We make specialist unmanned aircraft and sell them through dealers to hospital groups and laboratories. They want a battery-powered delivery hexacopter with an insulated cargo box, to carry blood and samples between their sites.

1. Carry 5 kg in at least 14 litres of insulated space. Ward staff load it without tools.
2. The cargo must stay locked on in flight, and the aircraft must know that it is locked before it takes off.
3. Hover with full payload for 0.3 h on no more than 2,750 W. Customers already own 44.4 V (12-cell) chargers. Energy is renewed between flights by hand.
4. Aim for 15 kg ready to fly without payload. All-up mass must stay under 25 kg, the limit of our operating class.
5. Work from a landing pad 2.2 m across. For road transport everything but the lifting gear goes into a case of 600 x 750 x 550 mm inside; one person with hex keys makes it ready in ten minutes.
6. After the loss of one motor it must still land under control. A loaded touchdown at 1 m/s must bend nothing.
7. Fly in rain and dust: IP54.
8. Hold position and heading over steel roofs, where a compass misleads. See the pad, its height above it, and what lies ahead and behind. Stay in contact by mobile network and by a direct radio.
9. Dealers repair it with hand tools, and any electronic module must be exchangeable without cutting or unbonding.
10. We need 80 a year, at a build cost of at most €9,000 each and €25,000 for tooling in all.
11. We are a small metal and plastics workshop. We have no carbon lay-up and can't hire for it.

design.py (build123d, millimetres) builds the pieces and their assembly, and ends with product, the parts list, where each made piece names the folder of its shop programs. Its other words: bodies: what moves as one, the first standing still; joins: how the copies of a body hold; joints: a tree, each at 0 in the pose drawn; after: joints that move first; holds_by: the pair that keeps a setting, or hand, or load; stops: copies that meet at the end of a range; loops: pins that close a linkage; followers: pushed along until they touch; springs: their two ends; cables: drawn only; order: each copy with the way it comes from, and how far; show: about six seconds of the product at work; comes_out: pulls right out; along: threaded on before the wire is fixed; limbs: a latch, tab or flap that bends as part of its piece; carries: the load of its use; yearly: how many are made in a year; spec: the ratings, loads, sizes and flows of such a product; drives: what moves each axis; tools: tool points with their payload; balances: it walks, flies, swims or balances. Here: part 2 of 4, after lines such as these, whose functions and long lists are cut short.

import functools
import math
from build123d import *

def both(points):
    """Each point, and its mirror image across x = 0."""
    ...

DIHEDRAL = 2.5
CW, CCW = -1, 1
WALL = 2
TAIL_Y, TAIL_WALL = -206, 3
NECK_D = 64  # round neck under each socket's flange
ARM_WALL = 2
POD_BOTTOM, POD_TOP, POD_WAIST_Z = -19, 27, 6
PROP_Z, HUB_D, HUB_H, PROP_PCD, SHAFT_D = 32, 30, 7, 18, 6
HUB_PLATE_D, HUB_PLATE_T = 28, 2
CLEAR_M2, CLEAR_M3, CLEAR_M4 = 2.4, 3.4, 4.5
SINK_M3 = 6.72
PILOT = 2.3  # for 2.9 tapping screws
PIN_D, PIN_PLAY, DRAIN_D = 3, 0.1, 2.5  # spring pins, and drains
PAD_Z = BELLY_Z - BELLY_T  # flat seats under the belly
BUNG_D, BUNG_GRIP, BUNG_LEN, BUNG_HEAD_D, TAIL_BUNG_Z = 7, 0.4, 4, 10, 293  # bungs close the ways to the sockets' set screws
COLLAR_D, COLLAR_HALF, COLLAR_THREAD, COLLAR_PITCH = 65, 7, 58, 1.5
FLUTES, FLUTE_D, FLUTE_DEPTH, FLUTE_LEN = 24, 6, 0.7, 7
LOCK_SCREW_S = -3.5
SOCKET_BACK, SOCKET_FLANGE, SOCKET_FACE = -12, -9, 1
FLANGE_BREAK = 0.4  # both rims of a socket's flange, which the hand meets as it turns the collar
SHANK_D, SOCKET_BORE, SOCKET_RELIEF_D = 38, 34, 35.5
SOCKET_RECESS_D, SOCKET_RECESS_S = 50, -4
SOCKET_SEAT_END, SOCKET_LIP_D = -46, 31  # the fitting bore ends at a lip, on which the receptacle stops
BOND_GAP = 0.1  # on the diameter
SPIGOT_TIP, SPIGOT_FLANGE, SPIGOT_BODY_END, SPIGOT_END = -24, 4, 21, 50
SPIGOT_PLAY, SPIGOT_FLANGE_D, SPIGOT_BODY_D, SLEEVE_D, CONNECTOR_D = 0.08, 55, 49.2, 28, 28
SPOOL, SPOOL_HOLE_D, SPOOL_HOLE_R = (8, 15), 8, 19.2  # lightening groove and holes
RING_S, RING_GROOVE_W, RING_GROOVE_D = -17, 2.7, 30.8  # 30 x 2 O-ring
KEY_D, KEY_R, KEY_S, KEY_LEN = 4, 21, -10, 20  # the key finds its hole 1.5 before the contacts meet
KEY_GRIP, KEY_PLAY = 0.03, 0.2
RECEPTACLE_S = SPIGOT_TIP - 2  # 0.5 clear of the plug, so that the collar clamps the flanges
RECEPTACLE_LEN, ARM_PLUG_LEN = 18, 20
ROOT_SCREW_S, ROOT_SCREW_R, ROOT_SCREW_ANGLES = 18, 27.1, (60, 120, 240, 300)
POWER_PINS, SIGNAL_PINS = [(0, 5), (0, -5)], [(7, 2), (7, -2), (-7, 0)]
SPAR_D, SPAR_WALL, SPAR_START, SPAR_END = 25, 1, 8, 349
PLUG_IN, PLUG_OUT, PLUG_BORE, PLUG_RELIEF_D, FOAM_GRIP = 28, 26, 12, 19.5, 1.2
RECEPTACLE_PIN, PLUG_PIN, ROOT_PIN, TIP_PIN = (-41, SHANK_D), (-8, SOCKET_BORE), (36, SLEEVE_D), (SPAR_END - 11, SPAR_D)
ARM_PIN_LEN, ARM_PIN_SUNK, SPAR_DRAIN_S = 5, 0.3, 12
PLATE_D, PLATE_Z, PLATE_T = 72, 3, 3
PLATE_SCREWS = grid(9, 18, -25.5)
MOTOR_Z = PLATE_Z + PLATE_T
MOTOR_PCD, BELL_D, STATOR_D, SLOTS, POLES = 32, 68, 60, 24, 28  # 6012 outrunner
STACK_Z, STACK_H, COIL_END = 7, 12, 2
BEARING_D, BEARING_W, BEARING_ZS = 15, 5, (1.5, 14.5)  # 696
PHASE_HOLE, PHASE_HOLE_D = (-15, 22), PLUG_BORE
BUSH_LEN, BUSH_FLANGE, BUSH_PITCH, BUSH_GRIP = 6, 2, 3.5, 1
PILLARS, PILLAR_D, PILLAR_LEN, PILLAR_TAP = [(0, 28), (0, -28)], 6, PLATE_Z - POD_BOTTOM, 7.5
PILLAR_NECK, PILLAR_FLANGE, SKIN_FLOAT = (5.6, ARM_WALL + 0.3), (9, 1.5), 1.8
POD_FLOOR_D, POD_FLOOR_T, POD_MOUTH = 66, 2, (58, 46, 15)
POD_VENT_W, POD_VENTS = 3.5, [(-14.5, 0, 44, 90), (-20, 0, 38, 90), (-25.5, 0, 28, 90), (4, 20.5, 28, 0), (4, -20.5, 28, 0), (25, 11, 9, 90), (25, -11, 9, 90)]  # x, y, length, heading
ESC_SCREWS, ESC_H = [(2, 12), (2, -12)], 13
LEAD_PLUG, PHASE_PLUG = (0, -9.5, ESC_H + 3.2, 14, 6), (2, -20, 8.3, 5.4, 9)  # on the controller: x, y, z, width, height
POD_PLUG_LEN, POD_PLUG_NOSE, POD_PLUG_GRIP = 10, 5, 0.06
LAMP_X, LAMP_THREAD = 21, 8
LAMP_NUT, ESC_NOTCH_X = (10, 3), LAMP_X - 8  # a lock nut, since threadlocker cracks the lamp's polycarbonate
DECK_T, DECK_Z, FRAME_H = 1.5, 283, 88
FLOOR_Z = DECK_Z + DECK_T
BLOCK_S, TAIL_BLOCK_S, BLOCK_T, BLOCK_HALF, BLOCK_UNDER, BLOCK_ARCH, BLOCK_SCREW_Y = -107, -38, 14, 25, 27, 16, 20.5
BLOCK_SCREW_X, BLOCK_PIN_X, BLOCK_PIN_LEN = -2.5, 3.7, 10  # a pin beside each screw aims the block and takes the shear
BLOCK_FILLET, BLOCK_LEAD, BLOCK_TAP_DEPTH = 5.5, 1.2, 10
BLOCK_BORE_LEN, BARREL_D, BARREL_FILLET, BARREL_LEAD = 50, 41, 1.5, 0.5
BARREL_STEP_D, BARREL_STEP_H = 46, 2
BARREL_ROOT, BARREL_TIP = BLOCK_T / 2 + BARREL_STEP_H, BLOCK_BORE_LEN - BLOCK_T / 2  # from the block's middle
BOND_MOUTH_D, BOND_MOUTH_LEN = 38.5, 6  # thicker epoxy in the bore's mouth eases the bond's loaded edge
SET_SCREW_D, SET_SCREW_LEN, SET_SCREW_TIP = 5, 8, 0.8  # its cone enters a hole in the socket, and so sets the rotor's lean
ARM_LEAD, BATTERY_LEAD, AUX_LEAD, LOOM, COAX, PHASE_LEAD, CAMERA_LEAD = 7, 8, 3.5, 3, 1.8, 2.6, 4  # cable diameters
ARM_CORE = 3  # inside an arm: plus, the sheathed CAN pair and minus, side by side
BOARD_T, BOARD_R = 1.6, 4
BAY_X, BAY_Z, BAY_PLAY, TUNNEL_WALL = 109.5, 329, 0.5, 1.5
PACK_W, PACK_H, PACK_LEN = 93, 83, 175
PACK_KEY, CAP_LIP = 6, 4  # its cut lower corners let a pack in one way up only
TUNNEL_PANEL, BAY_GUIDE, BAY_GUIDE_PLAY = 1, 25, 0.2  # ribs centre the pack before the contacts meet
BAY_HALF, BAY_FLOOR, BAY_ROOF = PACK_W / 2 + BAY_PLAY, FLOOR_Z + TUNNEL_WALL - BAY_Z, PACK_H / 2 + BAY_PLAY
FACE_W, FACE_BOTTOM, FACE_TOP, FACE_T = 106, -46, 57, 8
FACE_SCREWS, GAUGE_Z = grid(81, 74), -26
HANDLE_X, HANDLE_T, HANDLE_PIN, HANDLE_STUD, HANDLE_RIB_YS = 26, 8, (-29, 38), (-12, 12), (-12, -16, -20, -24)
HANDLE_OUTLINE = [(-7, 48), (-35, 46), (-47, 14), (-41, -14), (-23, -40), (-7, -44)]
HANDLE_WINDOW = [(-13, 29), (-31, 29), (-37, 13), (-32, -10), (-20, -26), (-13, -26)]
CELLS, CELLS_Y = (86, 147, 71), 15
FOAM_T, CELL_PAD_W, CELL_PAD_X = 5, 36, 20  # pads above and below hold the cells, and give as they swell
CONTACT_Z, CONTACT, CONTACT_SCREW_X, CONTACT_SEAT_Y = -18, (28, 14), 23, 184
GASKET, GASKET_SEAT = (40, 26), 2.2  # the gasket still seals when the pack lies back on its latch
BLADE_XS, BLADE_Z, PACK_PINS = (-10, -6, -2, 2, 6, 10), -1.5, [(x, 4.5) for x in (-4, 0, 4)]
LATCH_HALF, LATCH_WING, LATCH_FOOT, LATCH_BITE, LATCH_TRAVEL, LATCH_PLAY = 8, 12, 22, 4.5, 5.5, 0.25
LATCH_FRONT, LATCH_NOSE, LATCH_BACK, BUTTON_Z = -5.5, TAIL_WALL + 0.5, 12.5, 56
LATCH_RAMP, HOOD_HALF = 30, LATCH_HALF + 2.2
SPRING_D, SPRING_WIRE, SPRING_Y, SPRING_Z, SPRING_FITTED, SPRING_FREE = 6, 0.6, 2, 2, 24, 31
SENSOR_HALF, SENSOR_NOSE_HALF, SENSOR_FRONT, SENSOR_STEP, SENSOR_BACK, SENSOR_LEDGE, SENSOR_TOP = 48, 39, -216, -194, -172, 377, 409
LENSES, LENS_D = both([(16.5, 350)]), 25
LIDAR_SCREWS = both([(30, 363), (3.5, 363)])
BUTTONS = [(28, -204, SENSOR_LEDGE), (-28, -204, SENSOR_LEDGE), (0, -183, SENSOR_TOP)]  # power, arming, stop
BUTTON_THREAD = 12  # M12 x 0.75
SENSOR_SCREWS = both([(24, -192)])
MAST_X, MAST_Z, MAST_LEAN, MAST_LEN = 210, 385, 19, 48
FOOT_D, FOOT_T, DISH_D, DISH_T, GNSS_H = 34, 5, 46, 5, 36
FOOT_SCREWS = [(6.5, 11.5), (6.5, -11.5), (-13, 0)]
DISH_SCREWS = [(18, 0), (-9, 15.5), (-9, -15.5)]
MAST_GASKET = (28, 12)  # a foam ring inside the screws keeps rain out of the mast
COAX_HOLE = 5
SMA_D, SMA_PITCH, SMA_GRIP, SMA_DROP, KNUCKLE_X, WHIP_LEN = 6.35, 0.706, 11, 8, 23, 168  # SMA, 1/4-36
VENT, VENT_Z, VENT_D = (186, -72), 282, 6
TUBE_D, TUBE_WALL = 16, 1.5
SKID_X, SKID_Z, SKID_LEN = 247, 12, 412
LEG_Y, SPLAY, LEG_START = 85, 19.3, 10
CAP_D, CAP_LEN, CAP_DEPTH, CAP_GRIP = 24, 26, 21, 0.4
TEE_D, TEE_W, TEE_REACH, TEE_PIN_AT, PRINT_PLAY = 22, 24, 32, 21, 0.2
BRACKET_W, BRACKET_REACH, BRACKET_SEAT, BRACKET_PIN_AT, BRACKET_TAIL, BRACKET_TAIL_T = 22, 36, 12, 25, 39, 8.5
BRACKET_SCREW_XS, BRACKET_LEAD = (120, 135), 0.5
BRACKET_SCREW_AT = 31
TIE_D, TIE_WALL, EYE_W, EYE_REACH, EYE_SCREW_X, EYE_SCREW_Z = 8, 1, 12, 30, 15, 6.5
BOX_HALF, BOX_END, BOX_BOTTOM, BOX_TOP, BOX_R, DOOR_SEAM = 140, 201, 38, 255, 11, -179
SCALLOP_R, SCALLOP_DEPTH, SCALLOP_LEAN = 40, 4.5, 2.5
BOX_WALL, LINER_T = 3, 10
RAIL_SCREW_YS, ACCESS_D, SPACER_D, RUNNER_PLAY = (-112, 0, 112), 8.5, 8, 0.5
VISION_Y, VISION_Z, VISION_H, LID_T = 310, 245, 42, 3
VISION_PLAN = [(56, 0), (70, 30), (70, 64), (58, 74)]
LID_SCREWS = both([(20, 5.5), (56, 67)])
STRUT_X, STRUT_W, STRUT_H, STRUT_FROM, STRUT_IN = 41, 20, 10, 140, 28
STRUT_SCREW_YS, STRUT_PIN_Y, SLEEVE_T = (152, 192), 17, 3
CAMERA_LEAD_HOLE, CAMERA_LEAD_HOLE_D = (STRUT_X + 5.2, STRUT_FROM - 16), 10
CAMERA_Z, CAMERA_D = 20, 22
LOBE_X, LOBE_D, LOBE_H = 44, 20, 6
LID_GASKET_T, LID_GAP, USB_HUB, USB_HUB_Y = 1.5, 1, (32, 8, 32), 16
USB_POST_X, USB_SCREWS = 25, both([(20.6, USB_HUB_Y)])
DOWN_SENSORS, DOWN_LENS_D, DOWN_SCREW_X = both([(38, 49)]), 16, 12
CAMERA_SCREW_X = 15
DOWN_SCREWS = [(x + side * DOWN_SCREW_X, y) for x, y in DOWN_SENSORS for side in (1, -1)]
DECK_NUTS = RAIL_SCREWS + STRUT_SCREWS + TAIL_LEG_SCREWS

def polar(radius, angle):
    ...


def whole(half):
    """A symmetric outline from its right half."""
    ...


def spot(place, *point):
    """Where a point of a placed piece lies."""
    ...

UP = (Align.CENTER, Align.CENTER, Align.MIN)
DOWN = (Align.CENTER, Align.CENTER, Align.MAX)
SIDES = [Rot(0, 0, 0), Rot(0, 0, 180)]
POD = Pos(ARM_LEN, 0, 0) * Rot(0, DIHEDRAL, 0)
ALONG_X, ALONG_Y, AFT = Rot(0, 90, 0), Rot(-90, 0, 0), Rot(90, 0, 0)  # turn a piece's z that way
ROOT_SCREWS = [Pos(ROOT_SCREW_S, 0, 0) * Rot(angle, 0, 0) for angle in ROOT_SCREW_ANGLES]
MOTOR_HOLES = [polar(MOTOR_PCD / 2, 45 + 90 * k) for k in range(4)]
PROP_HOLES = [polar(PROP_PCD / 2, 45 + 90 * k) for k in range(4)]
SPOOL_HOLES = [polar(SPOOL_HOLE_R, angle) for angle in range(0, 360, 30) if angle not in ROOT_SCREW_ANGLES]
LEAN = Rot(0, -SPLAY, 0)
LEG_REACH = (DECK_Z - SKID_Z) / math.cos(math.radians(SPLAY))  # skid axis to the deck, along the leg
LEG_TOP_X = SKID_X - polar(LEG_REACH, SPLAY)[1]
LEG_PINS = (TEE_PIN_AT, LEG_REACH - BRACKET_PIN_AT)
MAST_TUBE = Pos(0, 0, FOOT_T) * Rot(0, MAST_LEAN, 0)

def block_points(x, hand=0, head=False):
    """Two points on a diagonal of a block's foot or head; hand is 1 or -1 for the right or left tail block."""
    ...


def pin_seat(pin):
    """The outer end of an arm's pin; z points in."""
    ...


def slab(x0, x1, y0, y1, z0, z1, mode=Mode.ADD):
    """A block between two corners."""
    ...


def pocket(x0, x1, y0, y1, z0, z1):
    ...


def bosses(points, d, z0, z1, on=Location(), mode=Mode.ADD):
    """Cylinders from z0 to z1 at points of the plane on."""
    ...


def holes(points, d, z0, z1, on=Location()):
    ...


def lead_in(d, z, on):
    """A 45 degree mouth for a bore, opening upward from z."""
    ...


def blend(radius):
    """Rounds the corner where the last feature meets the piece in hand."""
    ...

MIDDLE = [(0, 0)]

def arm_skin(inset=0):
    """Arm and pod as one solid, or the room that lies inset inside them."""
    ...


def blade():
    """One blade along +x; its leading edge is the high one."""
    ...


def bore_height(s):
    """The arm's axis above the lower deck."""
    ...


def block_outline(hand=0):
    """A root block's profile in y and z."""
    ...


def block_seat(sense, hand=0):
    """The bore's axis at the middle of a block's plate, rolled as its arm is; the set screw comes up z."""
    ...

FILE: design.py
def block_bore(hand=0):
    """The side of x on which a block's barrel stands, and the place and lead-in of the bore's mouth."""
    return (-1, BLOCK_T / 2, BLOCK_LEAD) if hand else (1, BARREL_TIP, BARREL_LEAD)


def root_block(sense, hand=0):
    z, (side, mouth, lead) = bore_height(TAIL_BLOCK_S if hand else BLOCK_S), block_bore(hand)
    axis = Pos(0, 0, z) * Rot(0, 90 - DIHEDRAL, 0)
    with BuildPart() as block:
        bosses(MIDDLE, BARREL_STEP_D, 0, side * BARREL_TIP, Pos(0, 0, z) * ALONG_X)
        split(bisect_by=Plane(axis).offset(side * BARREL_ROOT), keep=Keep.TOP if hand else Keep.BOTTOM)
        bosses(MIDDLE, BARREL_D, side * BLOCK_T / 2, side * BARREL_TIP, axis)
        blend(BARREL_FILLET)
        extrude(block_outline(hand), amount=BLOCK_T / 2, both=True)
        holes(MIDDLE, SHANK_D, -BLOCK_BORE_LEN, BLOCK_BORE_LEN, axis)
        holes(MIDDLE, BOND_MOUTH_D, mouth - BOND_MOUTH_LEN, BLOCK_BORE_LEN, axis)
        lead_in(BOND_MOUTH_D, mouth - lead, axis)
        holes(MIDDLE, SET_SCREW_D, -BLOCK_UNDER - 2, 0, block_seat(sense, hand))
        for x, d, depth in ((BLOCK_SCREW_X, 4, BLOCK_TAP_DEPTH), (BLOCK_PIN_X, PIN_D, BLOCK_PIN_LEN)):
            holes(block_points(x, hand), d, 0, depth)
            holes(block_points(x, hand, head=True), d, FRAME_H - depth, FRAME_H)
    return block.part


def make_root_block_cw():
    return root_block(CW)


def make_root_block_ccw():
    return root_block(CCW)


def make_tail_block_right():
    return root_block(CCW, 1)


def make_tail_block_left():
    return root_block(CW, -1)


# ---- Arm joint; these pieces lie along x

def pin_hole(pin, on=Location()):
    holes(MIDDLE, PIN_D, -1, ARM_PIN_LEN, on * pin_seat(pin))


def make_short_socket(end=TAIL_BLOCK_S - BARREL_TIP, block_s=TAIL_BLOCK_S):
    shank, rim, thread, bore = (SHANK_D - BOND_GAP) / 2, NECK_D / 2, COLLAR_THREAD / 2, SOCKET_BORE / 2
    with BuildPart() as socket:
        with BuildSketch():
            Polygon((end, SOCKET_LIP_D / 2), (end, shank - 0.5), (end + 0.5, shank), (SOCKET_BACK, shank),
                    (SOCKET_BACK, rim - FLANGE_BREAK), (SOCKET_BACK + FLANGE_BREAK, rim), (SOCKET_FLANGE - FLANGE_BREAK, rim), (SOCKET_FLANGE, rim - FLANGE_BREAK),
                    (SOCKET_FLANGE, thread - 1.2), (SOCKET_FLANGE + 3, thread - 1.2), (SOCKET_FLANGE + 3, thread), (SOCKET_FACE - 1, thread), (SOCKET_FACE, thread - 1),
                    (SOCKET_FACE, SOCKET_RECESS_D / 2), (SOCKET_RECESS_S, SOCKET_RECESS_D / 2), (SOCKET_RECESS_S, bore + 0.7), (SOCKET_RECESS_S - 2, bore),
                    (RECEPTACLE_S - RECEPTACLE_LEN, bore), (RECEPTACLE_S - RECEPTACLE_LEN, SOCKET_LIP_D / 2), align=None)
        revolve(axis=Axis.X)
        holes(MIDDLE, SOCKET_RELIEF_D, end, SOCKET_SEAT_END, ALONG_X)
        holes([(-KEY_R, 0)], KEY_D - KEY_GRIP, SOCKET_BACK, SOCKET_RECESS_S, ALONG_X)
        holes([(block_s, 0)], PIN_D, -SHANK_D, 0)
        pin_hole(RECEPTACLE_PIN)
    return socket.part


def make_long_socket():
    return make_short_socket(BLOCK_S - BLOCK_T / 2, BLOCK_S)


def make_spigot():
    nose, body, sleeve, seat = (SOCKET_BORE - SPIGOT_PLAY) / 2, SPIGOT_BODY_D / 2, SLEEVE_D / 2, (SPAR_D + BOND_GAP) / 2
    groove, lip = (RING_S - RING_GROOVE_W / 2, RING_S + RING_GROOVE_W / 2), SPAR_D / 2 - SPAR_WALL
    with BuildPart() as spigot:
        with BuildSketch():
            Polygon((SPIGOT_TIP, CONNECTOR_D / 2), (SPIGOT_TIP, nose - 0.7), (SPIGOT_TIP + 2, nose), (groove[0], nose), (groove[0], RING_GROOVE_D / 2), (groove[1], RING_GROOVE_D / 2), (groove[1], nose),
                    (SOCKET_FACE, nose), (SOCKET_FACE, SPIGOT_FLANGE_D / 2), (SPIGOT_FLANGE, SPIGOT_FLANGE_D / 2), (SPIGOT_FLANGE, body),
                    (SPOOL[0], body), (SPOOL[0], sleeve + 1), (SPOOL[1], sleeve + 1), (SPOOL[1], body), (SPIGOT_BODY_END - 0.5, body), (SPIGOT_BODY_END, body - 0.5), (SPIGOT_BODY_END, sleeve),
                    (SPIGOT_END, sleeve), (SPIGOT_END, seat + 0.5), (SPIGOT_END - 0.5, seat), (SPAR_START, seat), (SPAR_START, lip), (SPAR_START - WALL, lip), (SPAR_START - WALL, CONNECTOR_D / 2), align=None)
        revolve(axis=Axis.X)
        holes([(-KEY_R, 0)], KEY_D + KEY_PLAY, SOCKET_FACE, SPOOL[0], ALONG_X)
        holes(SPOOL_HOLES, SPOOL_HOLE_D, SPOOL[1], SPIGOT_BODY_END, ALONG_X)
        holes([(SPAR_DRAIN_S, 0)], DRAIN_D, -SLEEVE_D, 0)
        pin_hole(PLUG_PIN)
        pin_hole(ROOT_PIN)
        for place in ROOT_SCREWS:
            holes(MIDDLE, 3, body - 5.5, body + 1, place)
    return spigot.part


def make_collar():
    outer, thread, lip = COLLAR_D / 2, COLLAR_THREAD / 2, SPIGOT_BODY_D / 2 + 0.2
    with BuildPart() as collar:
        with BuildSketch():
            Polygon((-COLLAR_HALF, thread), (-COLLAR_HALF, outer - 0.5), (0.5 - COLLAR_HALF, outer), (COLLAR_HALF - 1.5, outer), (COLLAR_HALF, outer - 1.5), (COLLAR_HALF, lip), (SPIGOT_FLANGE, lip),
                    (SPIGOT_FLANGE, thread + 0.2), (SPIGOT_FLANGE - 3, thread + 0.2), (SPIGOT_FLANGE - 3, thread), align=None)
        revolve(axis=Axis.X)
        holes([polar(outer + FLUTE_D / 2 - FLUTE_DEPTH, k * 360 / FLUTES) for k in range(FLUTES)], FLUTE_D, COLLAR_HALF - FLUTE_LEN, COLLAR_HALF, ALONG_X)
        holes([(LOCK_SCREW_S, 0)], 3, -outer, 1 - thread)
    return collar.part


def tube(d, wall, length):
    with BuildPart() as piece:
        with BuildSketch():
            Circle(d / 2)
            Circle(d / 2 - wall, mode=Mode.SUBTRACT)
        extrude(amount=length)
    return piece.part


def make_spar():
    with BuildPart() as spar:
        add(Pos(SPAR_START, 0, 0) * ALONG_X * tube(SPAR_D, SPAR_WALL, SPAR_END - SPAR_START))
        holes([(SPAR_DRAIN_S, 0)], DRAIN_D, -SPAR_D, 0)
        pin_hole(ROOT_PIN)
        pin_hole(TIP_PIN)
    return spar.part


def make_spar_plug():
    """Bonded into the spar's tip; its flat carries the motor plate."""
    shank, pod = (SPAR_D - BOND_GAP) / 2 - SPAR_WALL, Pos(-SPAR_END, 0, 0) * POD
    with BuildPart() as plug:
        with BuildSketch():
            Polygon((-PLUG_IN, PLUG_RELIEF_D / 2), (-PLUG_IN, shank - 0.5), (0.5 - PLUG_IN, shank), (0, shank), (0, SPAR_D / 2), (PLUG_OUT - 0.5, SPAR_D / 2), (PLUG_OUT, SPAR_D / 2 - 0.5),
                    (PLUG_OUT, PLUG_BORE / 2), (-2, PLUG_BORE / 2), (-2, PLUG_RELIEF_D / 2), align=None)
        revolve(axis=Axis.X)
        with Locations(pod * Pos(0, 0, PLATE_Z)):
            Box(PLATE_D + 2, PLATE_D, SPAR_D, align=UP, mode=Mode.SUBTRACT)
        holes(PLATE_SCREWS, 3, PLATE_Z - 6, PLATE_Z, pod)
        pin_hole(TIP_PIN, Pos(-SPAR_END, 0, 0))
    return plug.part


def pod_mouth():
    with BuildSketch() as mouth:
        RectangleRounded(*POD_MOUTH)
    return mouth.sketch


def make_arm_shell():
    with BuildPart() as shell:
        add(arm_skin())
        add(arm_skin(ARM_WALL), mode=Mode.SUBTRACT)
        extrude(POD * Pos(0, 0, POD_BOTTOM) * pod_mouth(), amount=ARM_WALL + 1, both=True, mode=Mode.SUBTRACT)
        with BuildSketch(Plane(POD).offset(POD_BOTTOM)):
            with Locations(*PILLARS):
                SlotCenterToCenter(2 * SKIN_FLOAT, PILLAR_D)
        extrude(amount=ARM_WALL + 1, both=True, mode=Mode.SUBTRACT)
        for place in ROOT_SCREWS:
            holes(MIDDLE, CLEAR_M3, SPIGOT_BODY_D / 2 - 1, ROOT_SCREW_R + 1, place)
    return shell.part


def make_motor_plate():
    with BuildPart() as plate:
        Cylinder(PLATE_D / 2, PLATE_T, align=UP)
        holes(MOTOR_HOLES, CLEAR_M4, 0, PLATE_T)
        holes(MIDDLE, 16, 0, PLATE_T)
        holes([PHASE_HOLE], PHASE_HOLE_D, 0, PLATE_T)
        holes([polar(27.5, angle) for angle in (0, 30, 60, 240, 300, 330)], 10, 0, PLATE_T)  # cooling air
        holes(PILLARS, CLEAR_M3, 0, PLATE_T)
        with Locations(*[(x, y, PLATE_T) for x, y in PLATE_SCREWS]):
            CounterSinkHole(CLEAR_M3 / 2, SINK_M3 / 2, counter_sink_angle=90)
    return plate.part


def make_pod_pillar():
    """Between pod floor and motor plate; it lies along x, from its neck."""
    (neck_d, neck_len), (flange_d, flange_t) = PILLAR_NECK, PILLAR_FLANGE
    with BuildPart() as pillar:
        with BuildSketch():
            Polygon((0, 0), (0, neck_d / 2), (neck_len, neck_d / 2), (neck_len, flange_d / 2), (neck_len + flange_t, flange_d / 2), (neck_len + flange_t, PILLAR_D / 2),
                    (PILLAR_LEN, PILLAR_D / 2), (PILLAR_LEN, 0), align=None)
        revolve(axis=Axis.X)
        for start in (0, PILLAR_LEN - PILLAR_TAP):
            holes(MIDDLE, 3, start, start + PILLAR_TAP, ALONG_X)
    return pillar.part


def make_spar_grommet():
    """A foam ring, pushed into the spar plug's mouth, that holds the arm's cores off its edge."""
    d = PLUG_RELIEF_D + FOAM_GRIP
    return tube(d, (d - PLUG_BORE + 1.5) / 2, LINER_T)


def make_pod_floor():
    with BuildPart() as floor:
        with BuildSketch():
            Circle(POD_FLOOR_D / 2)
            for x, y, length, heading in POD_VENTS:  # air in, rain out
                with Locations((x, y)):
                    SlotOverall(length, POD_VENT_W, rotation=heading, mode=Mode.SUBTRACT)
        extrude(amount=POD_FLOOR_T)
        holes(PILLARS + ESC_SCREWS, CLEAR_M3, 0, POD_FLOOR_T)
        holes([(LAMP_X, 0)], LAMP_THREAD, 0, POD_FLOOR_T)
    return floor.part


def make_hub_plate():
    with BuildPart() as plate:
        Cylinder(HUB_PLATE_D / 2, HUB_PLATE_T, align=UP)
        holes(PROP_HOLES + MIDDLE, CLEAR_M3, 0, HUB_PLATE_T)
    return plate.part


# ---- Bought parts of an arm

def make_motor_base():
    with BuildPart() as base:
        Cylinder(20, 5.5, align=UP)
        Cylinder(10, BEARING_ZS[1] + BEARING_W, align=UP)
        holes(MIDDLE, BEARING_D - 2, 0, 20)
        holes(MIDDLE, BEARING_D, 0, BEARING_ZS[0] + BEARING_W)
        holes(MIDDLE, BEARING_D, BEARING_ZS[1], 20)
        holes(MOTOR_HOLES, 4, 0, 5.5)
        holes([PHASE_HOLE], PHASE_HOLE_D + 2 * BUSH_FLANGE + 0.4, 0, 5.5)
    return base.part


def make_motor_stator():
    with BuildPart() as stator:
        with BuildSketch(Plane.XY.offset(STACK_Z)):
            Circle(20.5)
            Circle(10, mode=Mode.SUBTRACT)
            with PolarLocations(STATOR_D / 2 - 5.2, SLOTS):
                Rectangle(10, 3)
        extrude(amount=STACK_H)
        with BuildSketch(Plane.XY.offset(STACK_Z - COIL_END)):  # the coils
            with PolarLocations(24.8, SLOTS):
                Rectangle(7.5, 5)
        extrude(amount=STACK_H + 2 * COIL_END)
    return stator.part


def make_motor_bearing():
    return tube(BEARING_D, (BEARING_D - SHAFT_D) / 2, BEARING_W)


def make_motor_bell():
    top = PROP_Z - MOTOR_Z
    with BuildPart() as bell:
        with BuildSketch(Plane.XZ):
            shaft = SHAFT_D / 2 - 0.02
            Polygon((0, 0.4), (4.5, 0.4), (4.5, BEARING_ZS[0] - 0.05), (shaft, BEARING_ZS[0] - 0.05), (shaft, BEARING_ZS[1] + BEARING_W + 0.05), (4.5, BEARING_ZS[1] + BEARING_W + 0.05), (4.5, 20), (14, 20), (14, 22.5),
                    (BELL_D / 2 - 1.5, 22), (BELL_D / 2 - 1.5, 6), (BELL_D / 2, 6), (BELL_D / 2, 23.5), (BELL_D / 2 - 1.5, 25), (HUB_D / 2, 25), (HUB_D / 2, top), (shaft, top), (shaft, top + 5), (0, top + 5), align=None)
        revolve(axis=Axis.Z)
        with BuildSketch(Plane.XY.offset(STACK_Z - 0.5)):  # the magnets
            with PolarLocations(STATOR_D / 2 + 1.6, POLES):
                Rectangle(2.6, 5.5)
        extrude(amount=STACK_H + 1)
        holes([polar(23.5, 45 * k) for k in range(8)], 13, 21, top)
        holes(PROP_HOLES, 3, 20, top)
    return bell.part


@functools.cache
def make_propeller_ccw():
    with BuildPart() as propeller:
        Cylinder(HUB_D / 2, HUB_H, align=UP)
        with PolarLocations(0, 2):
            add(blade())
        holes(MIDDLE, SHAFT_D, -1, HUB_H + 1)
        holes(PROP_HOLES, 3.2, -1, HUB_H + 1)
    return propeller.part


def make_propeller_cw():
    with BuildPart() as propeller:
        mirror(make_propeller_ccw(), about=Plane.XZ)
    return propeller.part

def make_pod_plug(plug, grip=POD_PLUG_GRIP):
    """In its place on the speed controller; a cut corner keys its nose."""
    x, y, z, width, height = plug
    with BuildPart() as body:
        with BuildSketch(Plane.YZ.offset(x)) as nose:
            with Locations((y, z)):
                Rectangle(width - 2 + grip, height - 2 + grip)
            chamfer(nose.vertices().sort_by_distance((y - width, z + height))[0], 1.5)
        extrude(amount=-POD_PLUG_NOSE)
        slab(x, x + POD_PLUG_LEN, y - width / 2, y + width / 2, z - height / 2, z + height / 2)
    return body.part


def make_speed_controller():
    with BuildPart() as case:
        slab(-12, 22, -17, 17, 0, ESC_H)
        pocket(ESC_NOTCH_X, 22, -7, 7, 0, ESC_H)
        fillet(case.edges().filter_by(Axis.Z), 1.5)
        for plug in (LEAD_PLUG, PHASE_PLUG):
            x, y, z, width, height = plug
            slab(x - POD_PLUG_NOSE - 1, x, y - width / 2, y + width / 2 + 0.5, z - height / 2 - 0.5, z + height / 2)
            add(make_pod_plug(plug, grip=0), mode=Mode.SUBTRACT)
        holes(ESC_SCREWS, 3, 0, 6)
    return case.part


def make_lamp():
    with BuildPart() as lamp:
        Cylinder(5.5, 14, align=DOWN)
        fillet(lamp.edges().sort_by(Axis.Z)[0], 1.5)
        Cylinder(LAMP_THREAD / 2, 6, align=UP)
    return lamp.part


def make_grommet(hole, bore, panel, flange):
    """The panel's top lies on z = 0."""
    with BuildPart() as grommet:
        with Locations((0, 0, flange / 2), (0, 0, -panel - flange / 2)):
            Cylinder(hole / 2 + flange, flange)
        fillet(grommet.edges(), 0.4 * flange)
        bosses(MIDDLE, hole, -panel, 0)
        holes(MIDDLE, bore, -panel - flange, flange)
        fillet(grommet.edges().filter_by(GeomType.CIRCLE).filter_by(lambda edge: abs(edge.radius - bore / 2) < 0.01), 0.2 * flange)
    return grommet.part


def make_cable_bush():
    """Seals the spar's tip round each core; another leads the phases through the motor plate."""
    with BuildPart() as bush:
        Cylinder((PLUG_BORE + BUSH_GRIP) / 2, BUSH_LEN, align=UP)
        chamfer(bush.edges().sort_by(Axis.Z)[-1], 0.8)
        Cylinder(PLUG_BORE / 2 + BUSH_FLANGE, 1.5, align=DOWN)
        holes([(0, k * BUSH_PITCH) for k in (-1, 0, 1)], ARM_CORE, -1.5, BUSH_LEN)
    return bush.part


def keyway(pin, s, back):
    """In a connector whose origin lies at s: a groove from its back to just past its pin."""
    at, d = pin
    half, ahead = (PIN_D + PIN_PLAY) / 2, at - s - math.copysign(PIN_D, back)
    pocket(-half, half, d / 2 - ARM_PIN_LEN - 2 * ARM_PIN_SUNK, d / 2, ahead, back)


def make_arm_plug():
    with BuildPart() as plug:
        Cylinder(CONNECTOR_D / 2 - 0.05, ARM_PLUG_LEN, align=UP)
        Cylinder(CONNECTOR_D / 2 + 2, 1.5, align=DOWN)
        bosses(POWER_PINS, 3.5, -9.5, 0)
        bosses(SIGNAL_PINS, 1, -7.5, 0)
        keyway(PLUG_PIN, SPIGOT_TIP, ARM_PLUG_LEN)
    return plug.part


def make_arm_receptacle():
    with BuildPart() as receptacle:
        Cylinder(SOCKET_BORE / 2 - 0.05, RECEPTACLE_LEN, align=DOWN)
        holes(POWER_PINS, 3.5, -9, 0)
        holes(SIGNAL_PINS, 1, -7, 0)
        chamfer(receptacle.edges().group_by(Axis.Z)[-1], 0.6)
        keyway(RECEPTACLE_PIN, RECEPTACLE_S, -RECEPTACLE_LEN)
    return receptacle.part


# ---- Batteries

def bay_section():
    """The mouth and the tunnel, whose filled lower corners stop a pack that is upside down."""
    cut = PACK_KEY + 1
    with BuildSketch(Plane.XZ) as section:
        Polygon(*whole([(BAY_HALF - cut, BAY_FLOOR), (BAY_HALF, BAY_FLOOR + cut), (BAY_HALF, BAY_ROOF)]), align=None)
    return section.sketch


def pack_section(y, inset=0):
    with BuildSketch(Plane.XZ.offset(-y)) as section:
        Polygon(*whole([(PACK_W / 2 - PACK_KEY, -PACK_H / 2), (PACK_W / 2, PACK_KEY - PACK_H / 2), (PACK_W / 2, PACK_H / 2)]), align=None)
        if inset:
            offset(amount=-inset, kind=Kind.INTERSECTION)
        else:
            fillet(section.vertices(), WALL)
    return section.sketch


def contact_window(size, y0, y1):
    pocket(-size[0] / 2 - PRINT_PLAY, size[0] / 2 + PRINT_PLAY, y0, y1, CONTACT_Z - size[1] / 2 - PRINT_PLAY, CONTACT_Z + size[1] / 2 + PRINT_PLAY)


def make_battery_tunnel():
    """Closed all round: it keeps rain out of the hull, and is the web between the decks over a tail leg."""
    end, hood = PACK_LEN + BAY_PLAY, BAY_ROOF + LATCH_BITE + 1
    with BuildPart() as tunnel:
        slab(-BAY_HALF - TUNNEL_WALL, BAY_HALF + TUNNEL_WALL, TAIL_WALL, end + WALL, BAY_FLOOR - TUNNEL_WALL, BAY_ROOF + TUNNEL_WALL)
        slab(-GASKET[0] / 2 - WALL, GASKET[0] / 2 + WALL, end, end + GASKET_SEAT + WALL, CONTACT_Z - GASKET[1] / 2 - WALL, CONTACT_Z + GASKET[1] / 2 + WALL)
        slab(-CONTACT_SCREW_X - 4, CONTACT_SCREW_X + 4, end, CONTACT_SEAT_Y, CONTACT_Z - 10, CONTACT_Z + 10)
        slab(-HOOD_HALF, HOOD_HALF, TAIL_WALL, LATCH_BACK + 1 + TUNNEL_WALL, BAY_ROOF, hood + TUNNEL_WALL)
        extrude(bay_section(), amount=end, dir=(0, 1, 0), mode=Mode.SUBTRACT)
        pocket(-LATCH_HALF - 1, LATCH_HALF + 1, 0, LATCH_BACK + 1, BAY_ROOF, hood)
        for y in (54, 130):  # thin panels
            pocket(-36, 36, y - 33, y + 33, BAY_ROOF + TUNNEL_PANEL, BAY_ROOF + TUNNEL_WALL)
            for side in (1, -1):
                pocket(side * (BAY_HALF + TUNNEL_PANEL), side * (BAY_HALF + TUNNEL_WALL), y - 33, y + 33, -29, 35)
        for x in (-34, 0, 34):  # runners, with a lead-in
            with BuildSketch(Plane.YZ.offset(x)):
                Polygon((TAIL_WALL, BAY_FLOOR), (end, BAY_FLOOR), (end, -PACK_H / 2), (TAIL_WALL + 5, -PACK_H / 2), align=None)
            extrude(amount=2, both=True)
        for angle, half in ((0, PACK_W / 2), (180, PACK_W / 2), (-90, PACK_H / 2)):  # centring ribs
            with BuildSketch(Plane.XY.rotated((0, angle, 0))):
                Polygon((half + BAY_PLAY, end - BAY_GUIDE), (half + BAY_PLAY, end), (half + BAY_GUIDE_PLAY, end), (half + BAY_GUIDE_PLAY, end - BAY_GUIDE + 8), align=None)
            extrude(amount=4, both=True)
        holes(both([(x - BAY_X, y - TAIL_Y) for x, y in DECK_NUTS if x > 0 > y]), 9.5, BAY_FLOOR - TUNNEL_WALL, BAY_FLOOR)
        contact_window(CONTACT, end, CONTACT_SEAT_Y)
        contact_window(GASKET, end, end + GASKET_SEAT)
        holes(both([(CONTACT_SCREW_X, CONTACT_Z)]), PILOT, -CONTACT_SEAT_Y, -end - TUNNEL_PANEL, AFT)
    return tunnel.part


def make_contact_gasket():
    """Seals round the contacts, and presses the pack back against its latch."""
    with BuildPart() as gasket:
        with BuildSketch():
            RectangleRounded(*GASKET, 2)
            RectangleRounded(CONTACT[0] + 1, CONTACT[1] + 1, 1, mode=Mode.SUBTRACT)
        extrude(amount=FOAM_T)
    return gasket.part


def make_battery_case():
    """A wall parts the latch's wet room from the cells, which go in from the far end."""
    wet = LATCH_BACK + LATCH_PLAY
    with BuildPart() as case:
        extrude(pack_section(0), amount=PACK_LEN - WALL, dir=(0, 1, 0))
        for y, length in ((0, wet), (wet + TUNNEL_WALL, PACK_LEN)):
            extrude(pack_section(y, WALL), amount=length, dir=(0, 1, 0), mode=Mode.SUBTRACT)
        with BuildSketch(Plane.XZ):
            with Locations(*FACE_SCREWS):
                Rectangle(9, 7)
        add(extrude(amount=-wet, mode=Mode.PRIVATE) & extrude(pack_section(0, WALL / 2), amount=wet, dir=(0, 1, 0), mode=Mode.PRIVATE))
        holes(FACE_SCREWS, PILOT, -10, 0, AFT)
        pocket(-LATCH_HALF - LATCH_PLAY, LATCH_HALF + LATCH_PLAY, 0, wet, 0, PACK_H)
        holes(both([(CELL_PAD_X, wet / 2)]), DRAIN_D, -PACK_H, 0)
        holes([(0, -CELLS[2] / 2 - 2)], DRAIN_D, -wet - TUNNEL_WALL, -wet, AFT)
    return case.part


def make_battery_cap():
    """Bonded into the case's far end, with the socket."""
    with BuildPart() as cap:
        extrude(pack_section(PACK_LEN - WALL), amount=WALL, dir=(0, 1, 0))
        chamfer(cap.edges().group_by(Axis.Y)[-1], 1)
        for inset, mode in ((WALL + PRINT_PLAY, Mode.ADD), (WALL + PRINT_PLAY + TUNNEL_WALL, Mode.SUBTRACT)):
            extrude(pack_section(PACK_LEN - WALL, inset), amount=CAP_LIP, dir=(0, -1, 0), mode=mode)
        contact_window(CONTACT, PACK_LEN - WALL, PACK_LEN)
    return cap.part


def make_cell_pad():
    with BuildPart() as pad:
        Box(CELL_PAD_W, CELLS[1], FOAM_T, align=UP)
    return pad.part


def make_battery_face():
    floor, inner = LATCH_FOOT - LATCH_TRAVEL, HANDLE_X - HANDLE_T / 2
    with BuildPart() as face:
        slab(-FACE_W / 2, FACE_W / 2, -FACE_T, 0, FACE_BOTTOM, FACE_TOP)
        fillet(face.edges().filter_by(Axis.Y), 3)
        for side in (1, -1):
            pocket(side * (HANDLE_X + 7), side * (FACE_W / 2 - 4), -FACE_T, -3, -30, 30)
            pocket(side * 11, side * (inner - 1), -FACE_T, -4, -12, 46)
            slab(side * 36, side * 48, -FACE_T, -1, FACE_TOP, FACE_TOP + 2.5)
            with BuildSketch(Plane.YZ.offset(side * HANDLE_X)) as handle:
                Polygon(*HANDLE_OUTLINE, align=None)
                Polygon(*HANDLE_WINDOW, align=None, mode=Mode.SUBTRACT)
                fillet([v for v in handle.vertices() if v.X < -15], 7)
            extrude(amount=HANDLE_T / 2, both=True)
            bosses([(-HANDLE_STUD[1], HANDLE_STUD[0])], 9, side * inner, side * (inner + HANDLE_T), ALONG_X)
            for y in HANDLE_RIB_YS:
                slab(side * (inner - 0.6), side * (inner + HANDLE_T + 0.6), y - 1, y + 1, 36, 48.5)
        pocket(-15, 15, -FACE_T, -4, GAUGE_Z - 8, GAUGE_Z + 8)  # well of the charge gauge
        holes([(0, GAUGE_Z)], 6, 0, 4, AFT)
        bosses([(42, -13)], 7, -inner, inner, ALONG_X)  # pull bar
        holes([(-HANDLE_PIN[1], HANDLE_PIN[0])], 5 + BOND_GAP, -FACE_W / 2, FACE_W / 2, ALONG_X)
        holes([(-HANDLE_STUD[1], HANDLE_STUD[0])], 4 + BOND_GAP, -FACE_W / 2, FACE_W / 2, ALONG_X)
        # guide of the latch, and seat of its spring
        slab(-LATCH_WING - 3, LATCH_WING + 3, 0, LATCH_BACK, SPRING_Z - 3, PACK_H / 2 - WALL - PRINT_PLAY)
        slab(-30, 30, 0, 3, WALL + PRINT_PLAY - PACK_H / 2, 5 - PACK_H / 2)
        pocket(-LATCH_HALF - LATCH_PLAY, LATCH_HALF + LATCH_PLAY, LATCH_FRONT - LATCH_PLAY, LATCH_BACK + LATCH_PLAY, floor, FACE_TOP)
        pocket(-LATCH_WING - LATCH_PLAY, LATCH_WING + LATCH_PLAY, LATCH_NOSE - LATCH_PLAY, LATCH_BACK + LATCH_PLAY, floor, FACE_TOP)
        pocket(-LATCH_HALF - LATCH_PLAY, LATCH_HALF + LATCH_PLAY, -FACE_T, 0, BUTTON_Z - LATCH_TRAVEL - 0.5, FACE_TOP)
        holes([(0, SPRING_Y)], SPRING_D + 0.7, SPRING_Z, floor)
        holes([(0, SPRING_Z + 1)], 2.5, -SPRING_Y, FACE_T, AFT)  # rain that passes the latch runs out here
        holes(FACE_SCREWS, CLEAR_M3, 0, FACE_T, AFT)
    return face.part


def make_battery_latch():
    under, land = PACK_H / 2 - WALL, LATCH_NOSE + 0.8
    heel = BAY_ROOF + LATCH_BITE - (LATCH_BACK - land) * math.tan(math.radians(LATCH_RAMP))
    with BuildPart() as latch:
        with BuildSketch(Plane.YZ):
            Polygon((LATCH_FRONT, LATCH_FOOT), (LATCH_BACK, LATCH_FOOT), (LATCH_BACK, heel), (land, BAY_ROOF + LATCH_BITE), (LATCH_NOSE, BAY_ROOF + LATCH_BITE), (LATCH_NOSE, under),
                    (-0.5, under), (-0.5, BUTTON_Z + 3), (-FACE_T - 3, BUTTON_Z + 3), (-FACE_T - 3, BUTTON_Z), (LATCH_FRONT, BUTTON_Z), align=None)
        extrude(amount=LATCH_HALF, both=True)
        slab(-LATCH_WING, LATCH_WING, LATCH_NOSE, LATCH_BACK, LATCH_FOOT, under)
        for x in (-6, 0, 6):  # thumb ribs
            slab(x - 2, x + 2, -FACE_T - 3, -0.5, BUTTON_Z + 3, BUTTON_Z + 4.5)
        holes([(0, SPRING_Y)], SPRING_D + 0.7, LATCH_FOOT, SPRING_Z + SPRING_FITTED)
    return latch.part


def make_latch_spring():
    return tube(SPRING_D, SPRING_WIRE, SPRING_FITTED)


def make_cell_block():
    width, length, height = CELLS
    with BuildPart() as cells:
        slab(-width / 2, width / 2, 0, length, -height / 2, height / 2)
        for k in range(1, 12):  # a stack of twelve pouches
            with Locations(*both([(width / 2, length / 2, height * (k / 12 - 0.5))])):
                Box(2, length, 0.8, mode=Mode.SUBTRACT)
    return cells.part


def make_protection_board():
    with BuildPart() as board:
        slab(-40, 40, 0, BOARD_T, -6, 31)
        slab(-20, 20, 0, BOARD_T, CONTACT_Z - 10, -6)  # its tongue keeps the socket off the cells
        with Locations(*[(x, BOARD_T + 1.2, z) for x in (-27, -9, 9, 27) for z in (4, 20)]):
            Box(10, 2.4, 11)
    return board.part


def make_battery_socket():
    with BuildPart() as socket:
        slab(-CONTACT[0] / 2, CONTACT[0] / 2, -11, 0, -CONTACT[1] / 2, CONTACT[1] / 2)
        slab(-19, 19, -WALL - 2, -WALL, -10, 10)
        for x in BLADE_XS:
            pocket(x - 0.55, x + 0.55, -9, 0, BLADE_Z - 3.2, BLADE_Z + 3.2)
        holes(PACK_PINS, 1.1, 0, 7, AFT)
        chamfer([edge for mouth in socket.faces().sort_by(Axis.Y)[-1].inner_wires() for edge in mouth.edges()], 1)  # funnels
    return socket.part


def make_bay_plug():
    nose = PACK_LEN + BAY_PLAY - CONTACT_SEAT_Y
    with BuildPart() as plug:
        slab(-CONTACT[0] / 2, CONTACT[0] / 2, nose, 14, -CONTACT[1] / 2, CONTACT[1] / 2)
        slab(-CONTACT_SCREW_X - 4, CONTACT_SCREW_X + 4, 0, 2.5, -10, 10)
        for x in BLADE_XS:
            slab(x - 0.5, x + 0.5, nose - 8, nose, BLADE_Z - 3, BLADE_Z + 3)
        chamfer(plug.edges().group_by(Axis.Y)[0], 0.35)
        bosses(PACK_PINS, 1, -nose, 6 - nose, AFT)  # wake and CAN: they meet last and part first
        holes(both([(CONTACT_SCREW_X, 0)]), CLEAR_M3, -3, 0, AFT)
    return plug.part


def make_charge_gauge():
    with BuildPart() as gauge:
        slab(-14.5, 14.5, -2.5, 0, -7.5, 7.5)
        bosses([(x, 0) for x in (-9, -3, 3, 9)], 3, 2.5, 3, AFT)
    return gauge.part


# ---- Sensor block, masts and antennas

def make_sensor_block():
    with BuildPart() as block:
        for inset, mode in ((0, Mode.ADD), (WALL, Mode.SUBTRACT)):
            for front, top in ((SENSOR_FRONT, SENSOR_LEDGE), (SENSOR_STEP, SENSOR_TOP)):
                with BuildSketch(Plane.XY.offset(FLOOR_Z + inset)) as plan:
                    Polygon(*whole([(SENSOR_NOSE_HALF - inset / 2, front + inset), (SENSOR_HALF - inset, front + 10 + inset / 2), (SENSOR_HALF - inset, SENSOR_BACK)]), align=None)
                    fillet([v for v in plan.vertices() if v.Y < SENSOR_BACK - 1], 6 - inset)
                extrude(amount=top - FLOOR_Z - 2 * inset, mode=mode)
        for side in (1, -1):  # side walls lap the tail's cheeks and keep rain out of the notch
            slab(side * (SENSOR_HALF - WALL), side * SENSOR_HALF, SENSOR_STEP, SENSOR_STEP + 14, SENSOR_LEDGE - 1, SENSOR_TOP - 5.5)
        holes(LENSES, LENS_D + 2 * PRINT_PLAY, -SENSOR_FRONT - WALL, -SENSOR_FRONT, AFT)
        holes(LIDAR_SCREWS, CLEAR_M2, -SENSOR_FRONT - WALL, -SENSOR_FRONT, AFT)
        for x, y, z in BUTTONS:
            holes([(x, y)], BUTTON_THREAD + PRINT_PLAY, z - WALL, z)
        bosses(SENSOR_SCREWS, 8, FLOOR_Z, FLOOR_Z + 12)
        holes(SENSOR_SCREWS, PILOT, FLOOR_Z, FLOOR_Z + 12)
    return block.part


def make_lidar():
    """Its front lies on z = 0; x and y are the block's x and z."""
    with BuildPart() as lidar:
        slab(-33, 33, 335, 363, -26, 0)
        slab(-33, 33, 335, 366, -1.5, 0)
        bosses(LIDAR_SCREWS, 4, -5, 0)
        bosses(LENSES, LENS_D, 0, WALL + 0.3)
        holes(LENSES, LENS_D - 3, WALL - 0.5, WALL + 0.3)
        holes(LIDAR_SCREWS, 2, -4.5, 0)
    return lidar.part


def make_button(head_d=16, head_h=4, flutes=0):
    with BuildPart() as button:
        Cylinder(head_d / 2, head_h, align=UP)
        fillet(button.edges().sort_by(Axis.Z)[-1], 1.5)
        if flutes:
            holes([polar(head_d / 2 + 1.5, k * 360 / flutes) for k in range(flutes)], 6, 1.5, head_h)
        Cylinder(4.5, 1.5 * head_h - 0.5, align=UP)
        Cylinder(BUTTON_THREAD / 2, 10, align=DOWN)
    return button.part


def make_mast_foot():
    with BuildPart() as foot:
        Cylinder(FOOT_D / 2, FOOT_T, align=UP)
        chamfer(foot.edges().sort_by(Axis.Z)[-1], 0.8)
        bosses(MIDDLE, TUBE_D - 2 * TUBE_WALL - PRINT_PLAY, -3, 18, MAST_TUBE)
        split(bisect_by=Plane.XY)
        holes(MIDDLE, COAX_HOLE, -8, 20, MAST_TUBE)
        holes(FOOT_SCREWS, CLEAR_M3, 0, FOOT_T)
    return foot.part


def make_mast_tube():
    with BuildPart() as mast:
        add(Pos(0, 0, -5) * tube(TUBE_D, TUBE_WALL, MAST_LEN + 10))
        level = Plane(Rot(0, -MAST_LEAN, 0))
        split(bisect_by=level)
        split(bisect_by=Plane((0, 0, MAST_LEN), z_dir=level.z_dir), keep=Keep.BOTTOM)
    return mast.part


def make_mast_dish():
    with BuildPart() as dish:
        Cone(DISH_D / 2 - 1, DISH_D / 2 + 1, DISH_T, align=UP)
        bosses(MIDDLE, TUBE_D - 2 * TUBE_WALL - PRINT_PLAY, -18, 2.5, Rot(0, MAST_LEAN, 0))
        holes(MIDDLE, COAX_HOLE, -20, 10, Rot(0, MAST_LEAN, 0))
        holes(DISH_SCREWS, CLEAR_M3, 0, DISH_T)
        holes(MIDDLE, MAST_GASKET[0] + 2 * PRINT_PLAY, DISH_T - LID_GAP, DISH_T)
    return dish.part


def make_mast_gasket():
    """Squeezed by a third between dish and antenna."""
    outer, inner = MAST_GASKET
    return tube(outer, (outer - inner) / 2, LID_GASKET_T)


def make_gnss_antenna():
    with BuildPart() as antenna:
        with BuildSketch(Plane.XZ) as section:
            Polygon((0, 0), (25, 0), (25, 3), (23.5, 4), (21, GNSS_H), (0, GNSS_H), align=None)
            fillet(section.vertices().sort_by_distance((21, GNSS_H))[0], 6)
        revolve(axis=Axis.Z)
        holes(DISH_SCREWS, 3, 0, 7)
    return antenna.part


def make_antenna_socket():
    with BuildPart() as socket:
        Cylinder(SMA_D / 2, SMA_GRIP + 4, align=UP)
        with BuildSketch():
            RegularPolygon(4.75, 6, major_radius=False)
        extrude(amount=-2)
        slab(-4, 4, -4, 4, -SMA_DROP - 4, -2)
        bosses([(SMA_DROP, 0)], 7.5, 4, 11, ALONG_X)
        bosses([(SMA_DROP, 0)], SMA_D, 11, 15.5, ALONG_X)
    return socket.part


def make_antenna_knuckle():
    with BuildPart() as knuckle:
        bosses(MIDDLE, 11, 11, KNUCKLE_X + 5.5, ALONG_X)
        fillet(knuckle.edges().sort_by(Axis.X)[-1], 5)
        pocket(KNUCKLE_X - 5.5, KNUCKLE_X + 6, -2.5, 2.5, -6, 6)
        holes(MIDDLE, SMA_D, 11, 16.2, ALONG_X)
        add(Pos(KNUCKLE_X, 0, 0) * make_whip_rivet(), mode=Mode.SUBTRACT)
    return knuckle.part


def make_whip():
    with BuildPart() as whip:
        with BuildSketch(Plane.XZ):
            Polygon((0, -7.5), (5.5, -7.5), (5.5, -25), (2.4, -WHIP_LEN + 1), (1.4, -WHIP_LEN), (0, -WHIP_LEN), align=None)
        revolve(axis=Axis.Z)
        with BuildSketch(Plane.XZ):
            SlotCenterPoint((0, -4), (0, 0), 8)
        extrude(amount=2.5, both=True)
        add(make_whip_rivet(), mode=Mode.SUBTRACT)
    return whip.part


def make_whip_rivet():
    with BuildPart() as rivet:
        bosses(MIDDLE, 2.5, -5, 5, AFT)
        for side in (1, -1):
            bosses(MIDDLE, 5, side * 4.8, side * 6, AFT)
    return rivet.part


def make_vent():
    with BuildPart() as vent:
        Cylinder(5.5, 7, align=DOWN)
        Cylinder(3, 11, align=DOWN)
        Cylinder(VENT_D / 2, 7, align=UP)
    return vent.part


def make_bung():
    with BuildPart() as bung:
        Cylinder((BUNG_D + BUNG_GRIP) / 2, BUNG_LEN, align=UP)
        chamfer(bung.edges().sort_by(Axis.Z)[-1], 0.6)
        Cylinder(BUNG_HEAD_D / 2, 1, align=DOWN)
    return bung.part


# ---- Vision unit

def make_strut():
    length = VISION_Y + STRUT_IN - STRUT_FROM
    with BuildPart() as strut:
        with BuildSketch(Plane.XZ):
            Rectangle(STRUT_W, STRUT_H)
            Rectangle(STRUT_W - 2 * TUBE_WALL, STRUT_H - 2 * TUBE_WALL, mode=Mode.SUBTRACT)
        extrude(amount=-length)
        for d, z in ((CLEAR_M4, STRUT_H), (ACCESS_D, -STRUT_H)):  # the screws clamp the top wall only
            holes([(0, y - STRUT_FROM) for y in STRUT_SCREW_YS], d, 0, z)
        holes([(0, VISION_Y + STRUT_PIN_Y - STRUT_FROM)], CLEAR_M3, -STRUT_H, STRUT_H)
    return strut.part


def vision_outline(inset=0):
    with BuildSketch(Plane.XY.offset(inset)) as plan:
        Polygon(*whole(VISION_PLAN), align=None)
        fillet(plan.vertices(), 10)
        if inset:
            offset(amount=-inset)
    return plan.sketch


def make_vision_housing():
    top, front = PAD_Z - VISION_Z, VISION_PLAN[-1][1]
    with BuildPart() as housing:
        extrude(vision_outline(), amount=VISION_H - LID_GAP)
        fillet(housing.edges().group_by(Axis.Z)[0], 3)
        extrude(vision_outline(WALL), amount=VISION_H, mode=Mode.SUBTRACT)
        bosses(both([(LOBE_X, CAMERA_Z)]), LOBE_D, -front - LOBE_H, -front, AFT)
        fillet(housing.edges().group_by(Axis.Y)[-1], 3)
        holes(both([(LOBE_X, CAMERA_Z)]), LOBE_D - 3 * WALL, WALL - front - LOBE_H, WALL - front, AFT)
        for x in (STRUT_X, -STRUT_X):  # sleeves for the struts
            slab(x - STRUT_W / 2 - WALL, x + STRUT_W / 2 + WALL, 0, STRUT_IN + WALL, top - STRUT_H - SLEEVE_T, top + SLEEVE_T)
            bosses([(x, STRUT_PIN_Y)], 8, WALL, top - STRUT_H)
            pocket(x - STRUT_W / 2 - PRINT_PLAY, x + STRUT_W / 2 + PRINT_PLAY, 0, STRUT_IN, top - STRUT_H - 0.3, top)
            holes([(x, STRUT_PIN_Y)], CLEAR_M3, top, top + SLEEVE_T)
            holes([(x, STRUT_PIN_Y)], PILOT, 11, top)
        holes([(CAMERA_LEAD_HOLE[0], top - STRUT_H / 2)], CAMERA_LEAD + 0.4, -STRUT_IN - WALL, -STRUT_IN, AFT)  # the lead is potted here
        bosses(LID_SCREWS, 8, WALL, VISION_H - LID_GAP)
        bosses(LID_SCREWS, 6, WALL, VISION_H)  # the lid stops on these, with its gasket squeezed by a third
        holes(LID_SCREWS, PILOT, VISION_H - 9, VISION_H)
        holes([(0, CAMERA_Z)], CAMERA_D + 2 * PRINT_PLAY, -front, WALL - front, AFT)
        holes(both([(CAMERA_SCREW_X, CAMERA_Z)]), CLEAR_M2, -front, WALL - front, AFT)
        holes(DOWN_SENSORS, DOWN_LENS_D + 2 * PRINT_PLAY, 0, WALL)
        holes(DOWN_SCREWS, CLEAR_M2, 0, WALL)
        # the USB hub stands in a seat between two posts; they end just below its top, so that the clamp bears on the hub
        half, depth, crest = USB_HUB[0] / 2, USB_HUB[1] / 2, WALL + USB_HUB[2]
        for x0, x1, z in ((-USB_POST_X, USB_POST_X, 3 * WALL), (half - 1.5, USB_POST_X, crest - PRINT_PLAY), (1.5 - half, -USB_POST_X, crest - PRINT_PLAY)):
            slab(x0, x1, USB_HUB_Y - depth - SLEEVE_T, USB_HUB_Y + depth + SLEEVE_T, WALL, z)
        pocket(-half - PRINT_PLAY, half + PRINT_PLAY, USB_HUB_Y - depth - PRINT_PLAY, USB_HUB_Y + depth + PRINT_PLAY, WALL, crest)
        holes(USB_SCREWS, PILOT, crest - 9, crest)
    return housing.part


def make_vision_lid():
    with BuildPart() as lid:
        extrude(vision_outline(), amount=LID_T)
        fillet(lid.edges().group_by(Axis.Z)[-1], 2)
        holes(LID_SCREWS, CLEAR_M3, 0, LID_T)
    return lid.part


def make_lid_gasket():
    with BuildPart() as gasket:
        extrude(vision_outline(), amount=LID_GASKET_T)
        holes(LID_SCREWS, 6.4, 0, LID_GASKET_T)
    return gasket.part


def make_usb_hub():
    with BuildPart() as hub:
        Box(*USB_HUB, align=UP)
        fillet(hub.edges().filter_by(Axis.Z), 1.5)
    return hub.part


def make_usb_clamp():
    """A strap over the USB hub."""
    with BuildPart() as clamp:
        slab(-USB_POST_X, USB_POST_X, USB_HUB_Y - USB_HUB[1] / 2, USB_HUB_Y + USB_HUB[1] / 2, 0, SLEEVE_T)
        holes(USB_SCREWS, CLEAR_M3, 0, SLEEVE_T)
    return clamp.part


def make_camera(screw_x=CAMERA_SCREW_X, lens_d=CAMERA_D, lens_len=22):
    """A cased sensor that looks along +z; its front lies on z = 0."""
    with BuildPart() as camera:
        with BuildSketch():
            RectangleRounded(2 * screw_x + 6, lens_d + 6, 2)
        extrude(amount=-16)
        Cylinder(lens_d / 2, lens_len, align=UP)
        holes(MIDDLE, lens_d - 4, lens_len - 1, lens_len)
        holes(both([(screw_x, 0)]), 2, -5, 0)
    return camera.part


# ---- Landing gear

def bracket_outline():
    """The leg bracket from the side; the origin is where the leg's axis meets the deck."""
    half, lean = BRACKET_W / 2, Rot(0, 0, SPLAY)
    top = half / math.cos(math.radians(SPLAY))
    throat = (BRACKET_TAIL_T * math.tan(math.radians(SPLAY)) - top, -BRACKET_TAIL_T)
    with BuildSketch() as outline:
        Polygon((-BRACKET_TAIL, 0), (-BRACKET_TAIL, -BRACKET_TAIL_T), throat, *[tuple(spot(lean, x, -BRACKET_REACH, 0)[:2]) for x in (-half, half)], (top, 0), align=None)
        fillet(outline.vertices().sort_by_distance(throat)[1:], 1)
        fillet(outline.vertices().sort_by_distance(throat)[0], BLOCK_FILLET)
    return outline.sketch


def make_leg_bracket():
    lean = Rot(0, 0, SPLAY)
    with BuildPart() as bracket:
        extrude(bracket_outline(), amount=BRACKET_W / 2, both=True)
        holes(MIDDLE, TUBE_D + BOND_GAP, BRACKET_SEAT, BRACKET_REACH, lean * AFT)
        lead_in(TUBE_D + BOND_GAP, BRACKET_REACH - BRACKET_LEAD, lean * AFT)
        holes([(0, -BRACKET_PIN_AT)], PIN_D, -BRACKET_W, BRACKET_W, lean)
        holes([(0, -BRACKET_SCREW_AT)], 3, 0, BRACKET_W, lean * ALONG_X)
        holes([(x - LEG_TOP_X, 0) for x in BRACKET_SCREW_XS], CLEAR_M4, 0, BRACKET_TAIL_T, AFT)
    return bracket.part


def make_leg():
    with BuildPart() as leg:
        add(tube(TUBE_D, TUBE_WALL, LEG_REACH - BRACKET_SEAT - LEG_START))
        holes([(0, at - LEG_START) for at in LEG_PINS], PIN_D, -TUBE_D, TUBE_D, AFT)
        holes([(LEG_START + BRACKET_SCREW_AT - LEG_REACH, 0)], CLEAR_M3, 0, TUBE_D, ALONG_X)
    return leg.part


def make_skid():
    return tube(TUBE_D, TUBE_WALL, SKID_LEN)


def make_cross_tie():
    with BuildPart() as tie:
        add(Pos(LEG_START - SKID_X, 0, 0) * ALONG_X * tube(TIE_D, TIE_WALL, 2 * (SKID_X - LEG_START)))
        holes(both([(SKID_X - EYE_SCREW_X, 0)]), PILOT, 0, TIE_D)
    return tie.part


def make_tee():
    with BuildPart() as tee:
        bosses(MIDDLE, TEE_D, -TEE_W / 2, TEE_W / 2, AFT)
        chamfer(tee.edges().filter_by(GeomType.CIRCLE), 0.8)
        bosses(MIDDLE, TEE_D - 1, 0, TEE_REACH, LEAN)
        holes(MIDDLE, TUBE_D + PRINT_PLAY, -TEE_W, TEE_W, AFT)
        holes(MIDDLE, TUBE_D + PRINT_PLAY, LEG_START, TEE_REACH, LEAN)
        holes([(0, TEE_PIN_AT)], PIN_D + 2 * PRINT_PLAY, -TEE_W, TEE_W, LEAN * AFT)  # the pin grips in the leg
    return tee.part


def make_tie_eye():
    with BuildPart() as eye:
        bosses(MIDDLE, TEE_D - 1, -EYE_W / 2, EYE_W / 2, AFT)
        bosses(MIDDLE, EYE_W - 0.5, -EYE_REACH, 0, ALONG_X)
        bosses([(-EYE_SCREW_X, 0)], 7, 0, EYE_SCREW_Z)
        holes([(-EYE_SCREW_X, 0)], CLEAR_M3, 0, EYE_SCREW_Z)
        holes(MIDDLE, TUBE_D + PRINT_PLAY, -EYE_W, EYE_W, AFT)
        holes(MIDDLE, TIE_D + PRINT_PLAY, -EYE_REACH, -LEG_START, ALONG_X)
    return eye.part


def make_skid_cap():
    with BuildPart() as cap:
        with BuildSketch(Plane.XZ) as section:
            Polygon(((TUBE_D - CAP_GRIP) / 2, 0), (CAP_D / 2, 0), (CAP_D / 2, CAP_LEN), (0, CAP_LEN), (0, CAP_DEPTH), ((TUBE_D - CAP_GRIP) / 2, CAP_DEPTH), align=None)
            fillet(section.vertices().sort_by_distance((CAP_D / 2, CAP_LEN))[0], 8)
            fillet(section.vertices().sort_by_distance((CAP_D / 2, 0))[0], 1.5)
            with Locations(*[(CAP_D / 2 + 0.3, z) for z in (5.5, 11, 16.5)]):
                Circle(1.3, mode=Mode.SUBTRACT)
        revolve(axis=Axis.Z)
    return cap.part


# ---- Cargo box, rails and latch

def box_skin(inset=0):
    with BuildPart() as body:
        slab(inset - BOX_HALF, BOX_HALF - inset, inset - BOX_END, BOX_END - inset, BOX_BOTTOM + inset, BOX_TOP - inset)
        fillet(body.edges(), BOX_R - inset)
        for side in SIDES:  # scallops behind the legs
            holes([(0, -LEG_Y), (0, LEG_Y)], 2 * (SCALLOP_R + inset), -150, 30, side * Pos(BOX_HALF + SCALLOP_R - SCALLOP_DEPTH, 0, BOX_TOP - BOX_R) * Rot(0, -SCALLOP_LEAN, 0))
    return body.part


def box_section(y, inset, radius):
    with BuildSketch(Plane.XZ.offset(-y)) as section:
        with Locations((0, (BOX_BOTTOM + BOX_TOP) / 2)):
            RectangleRounded(2 * (BOX_HALF - inset), BOX_TOP - BOX_BOTTOM - 2 * inset, radius)
    return section.sketch
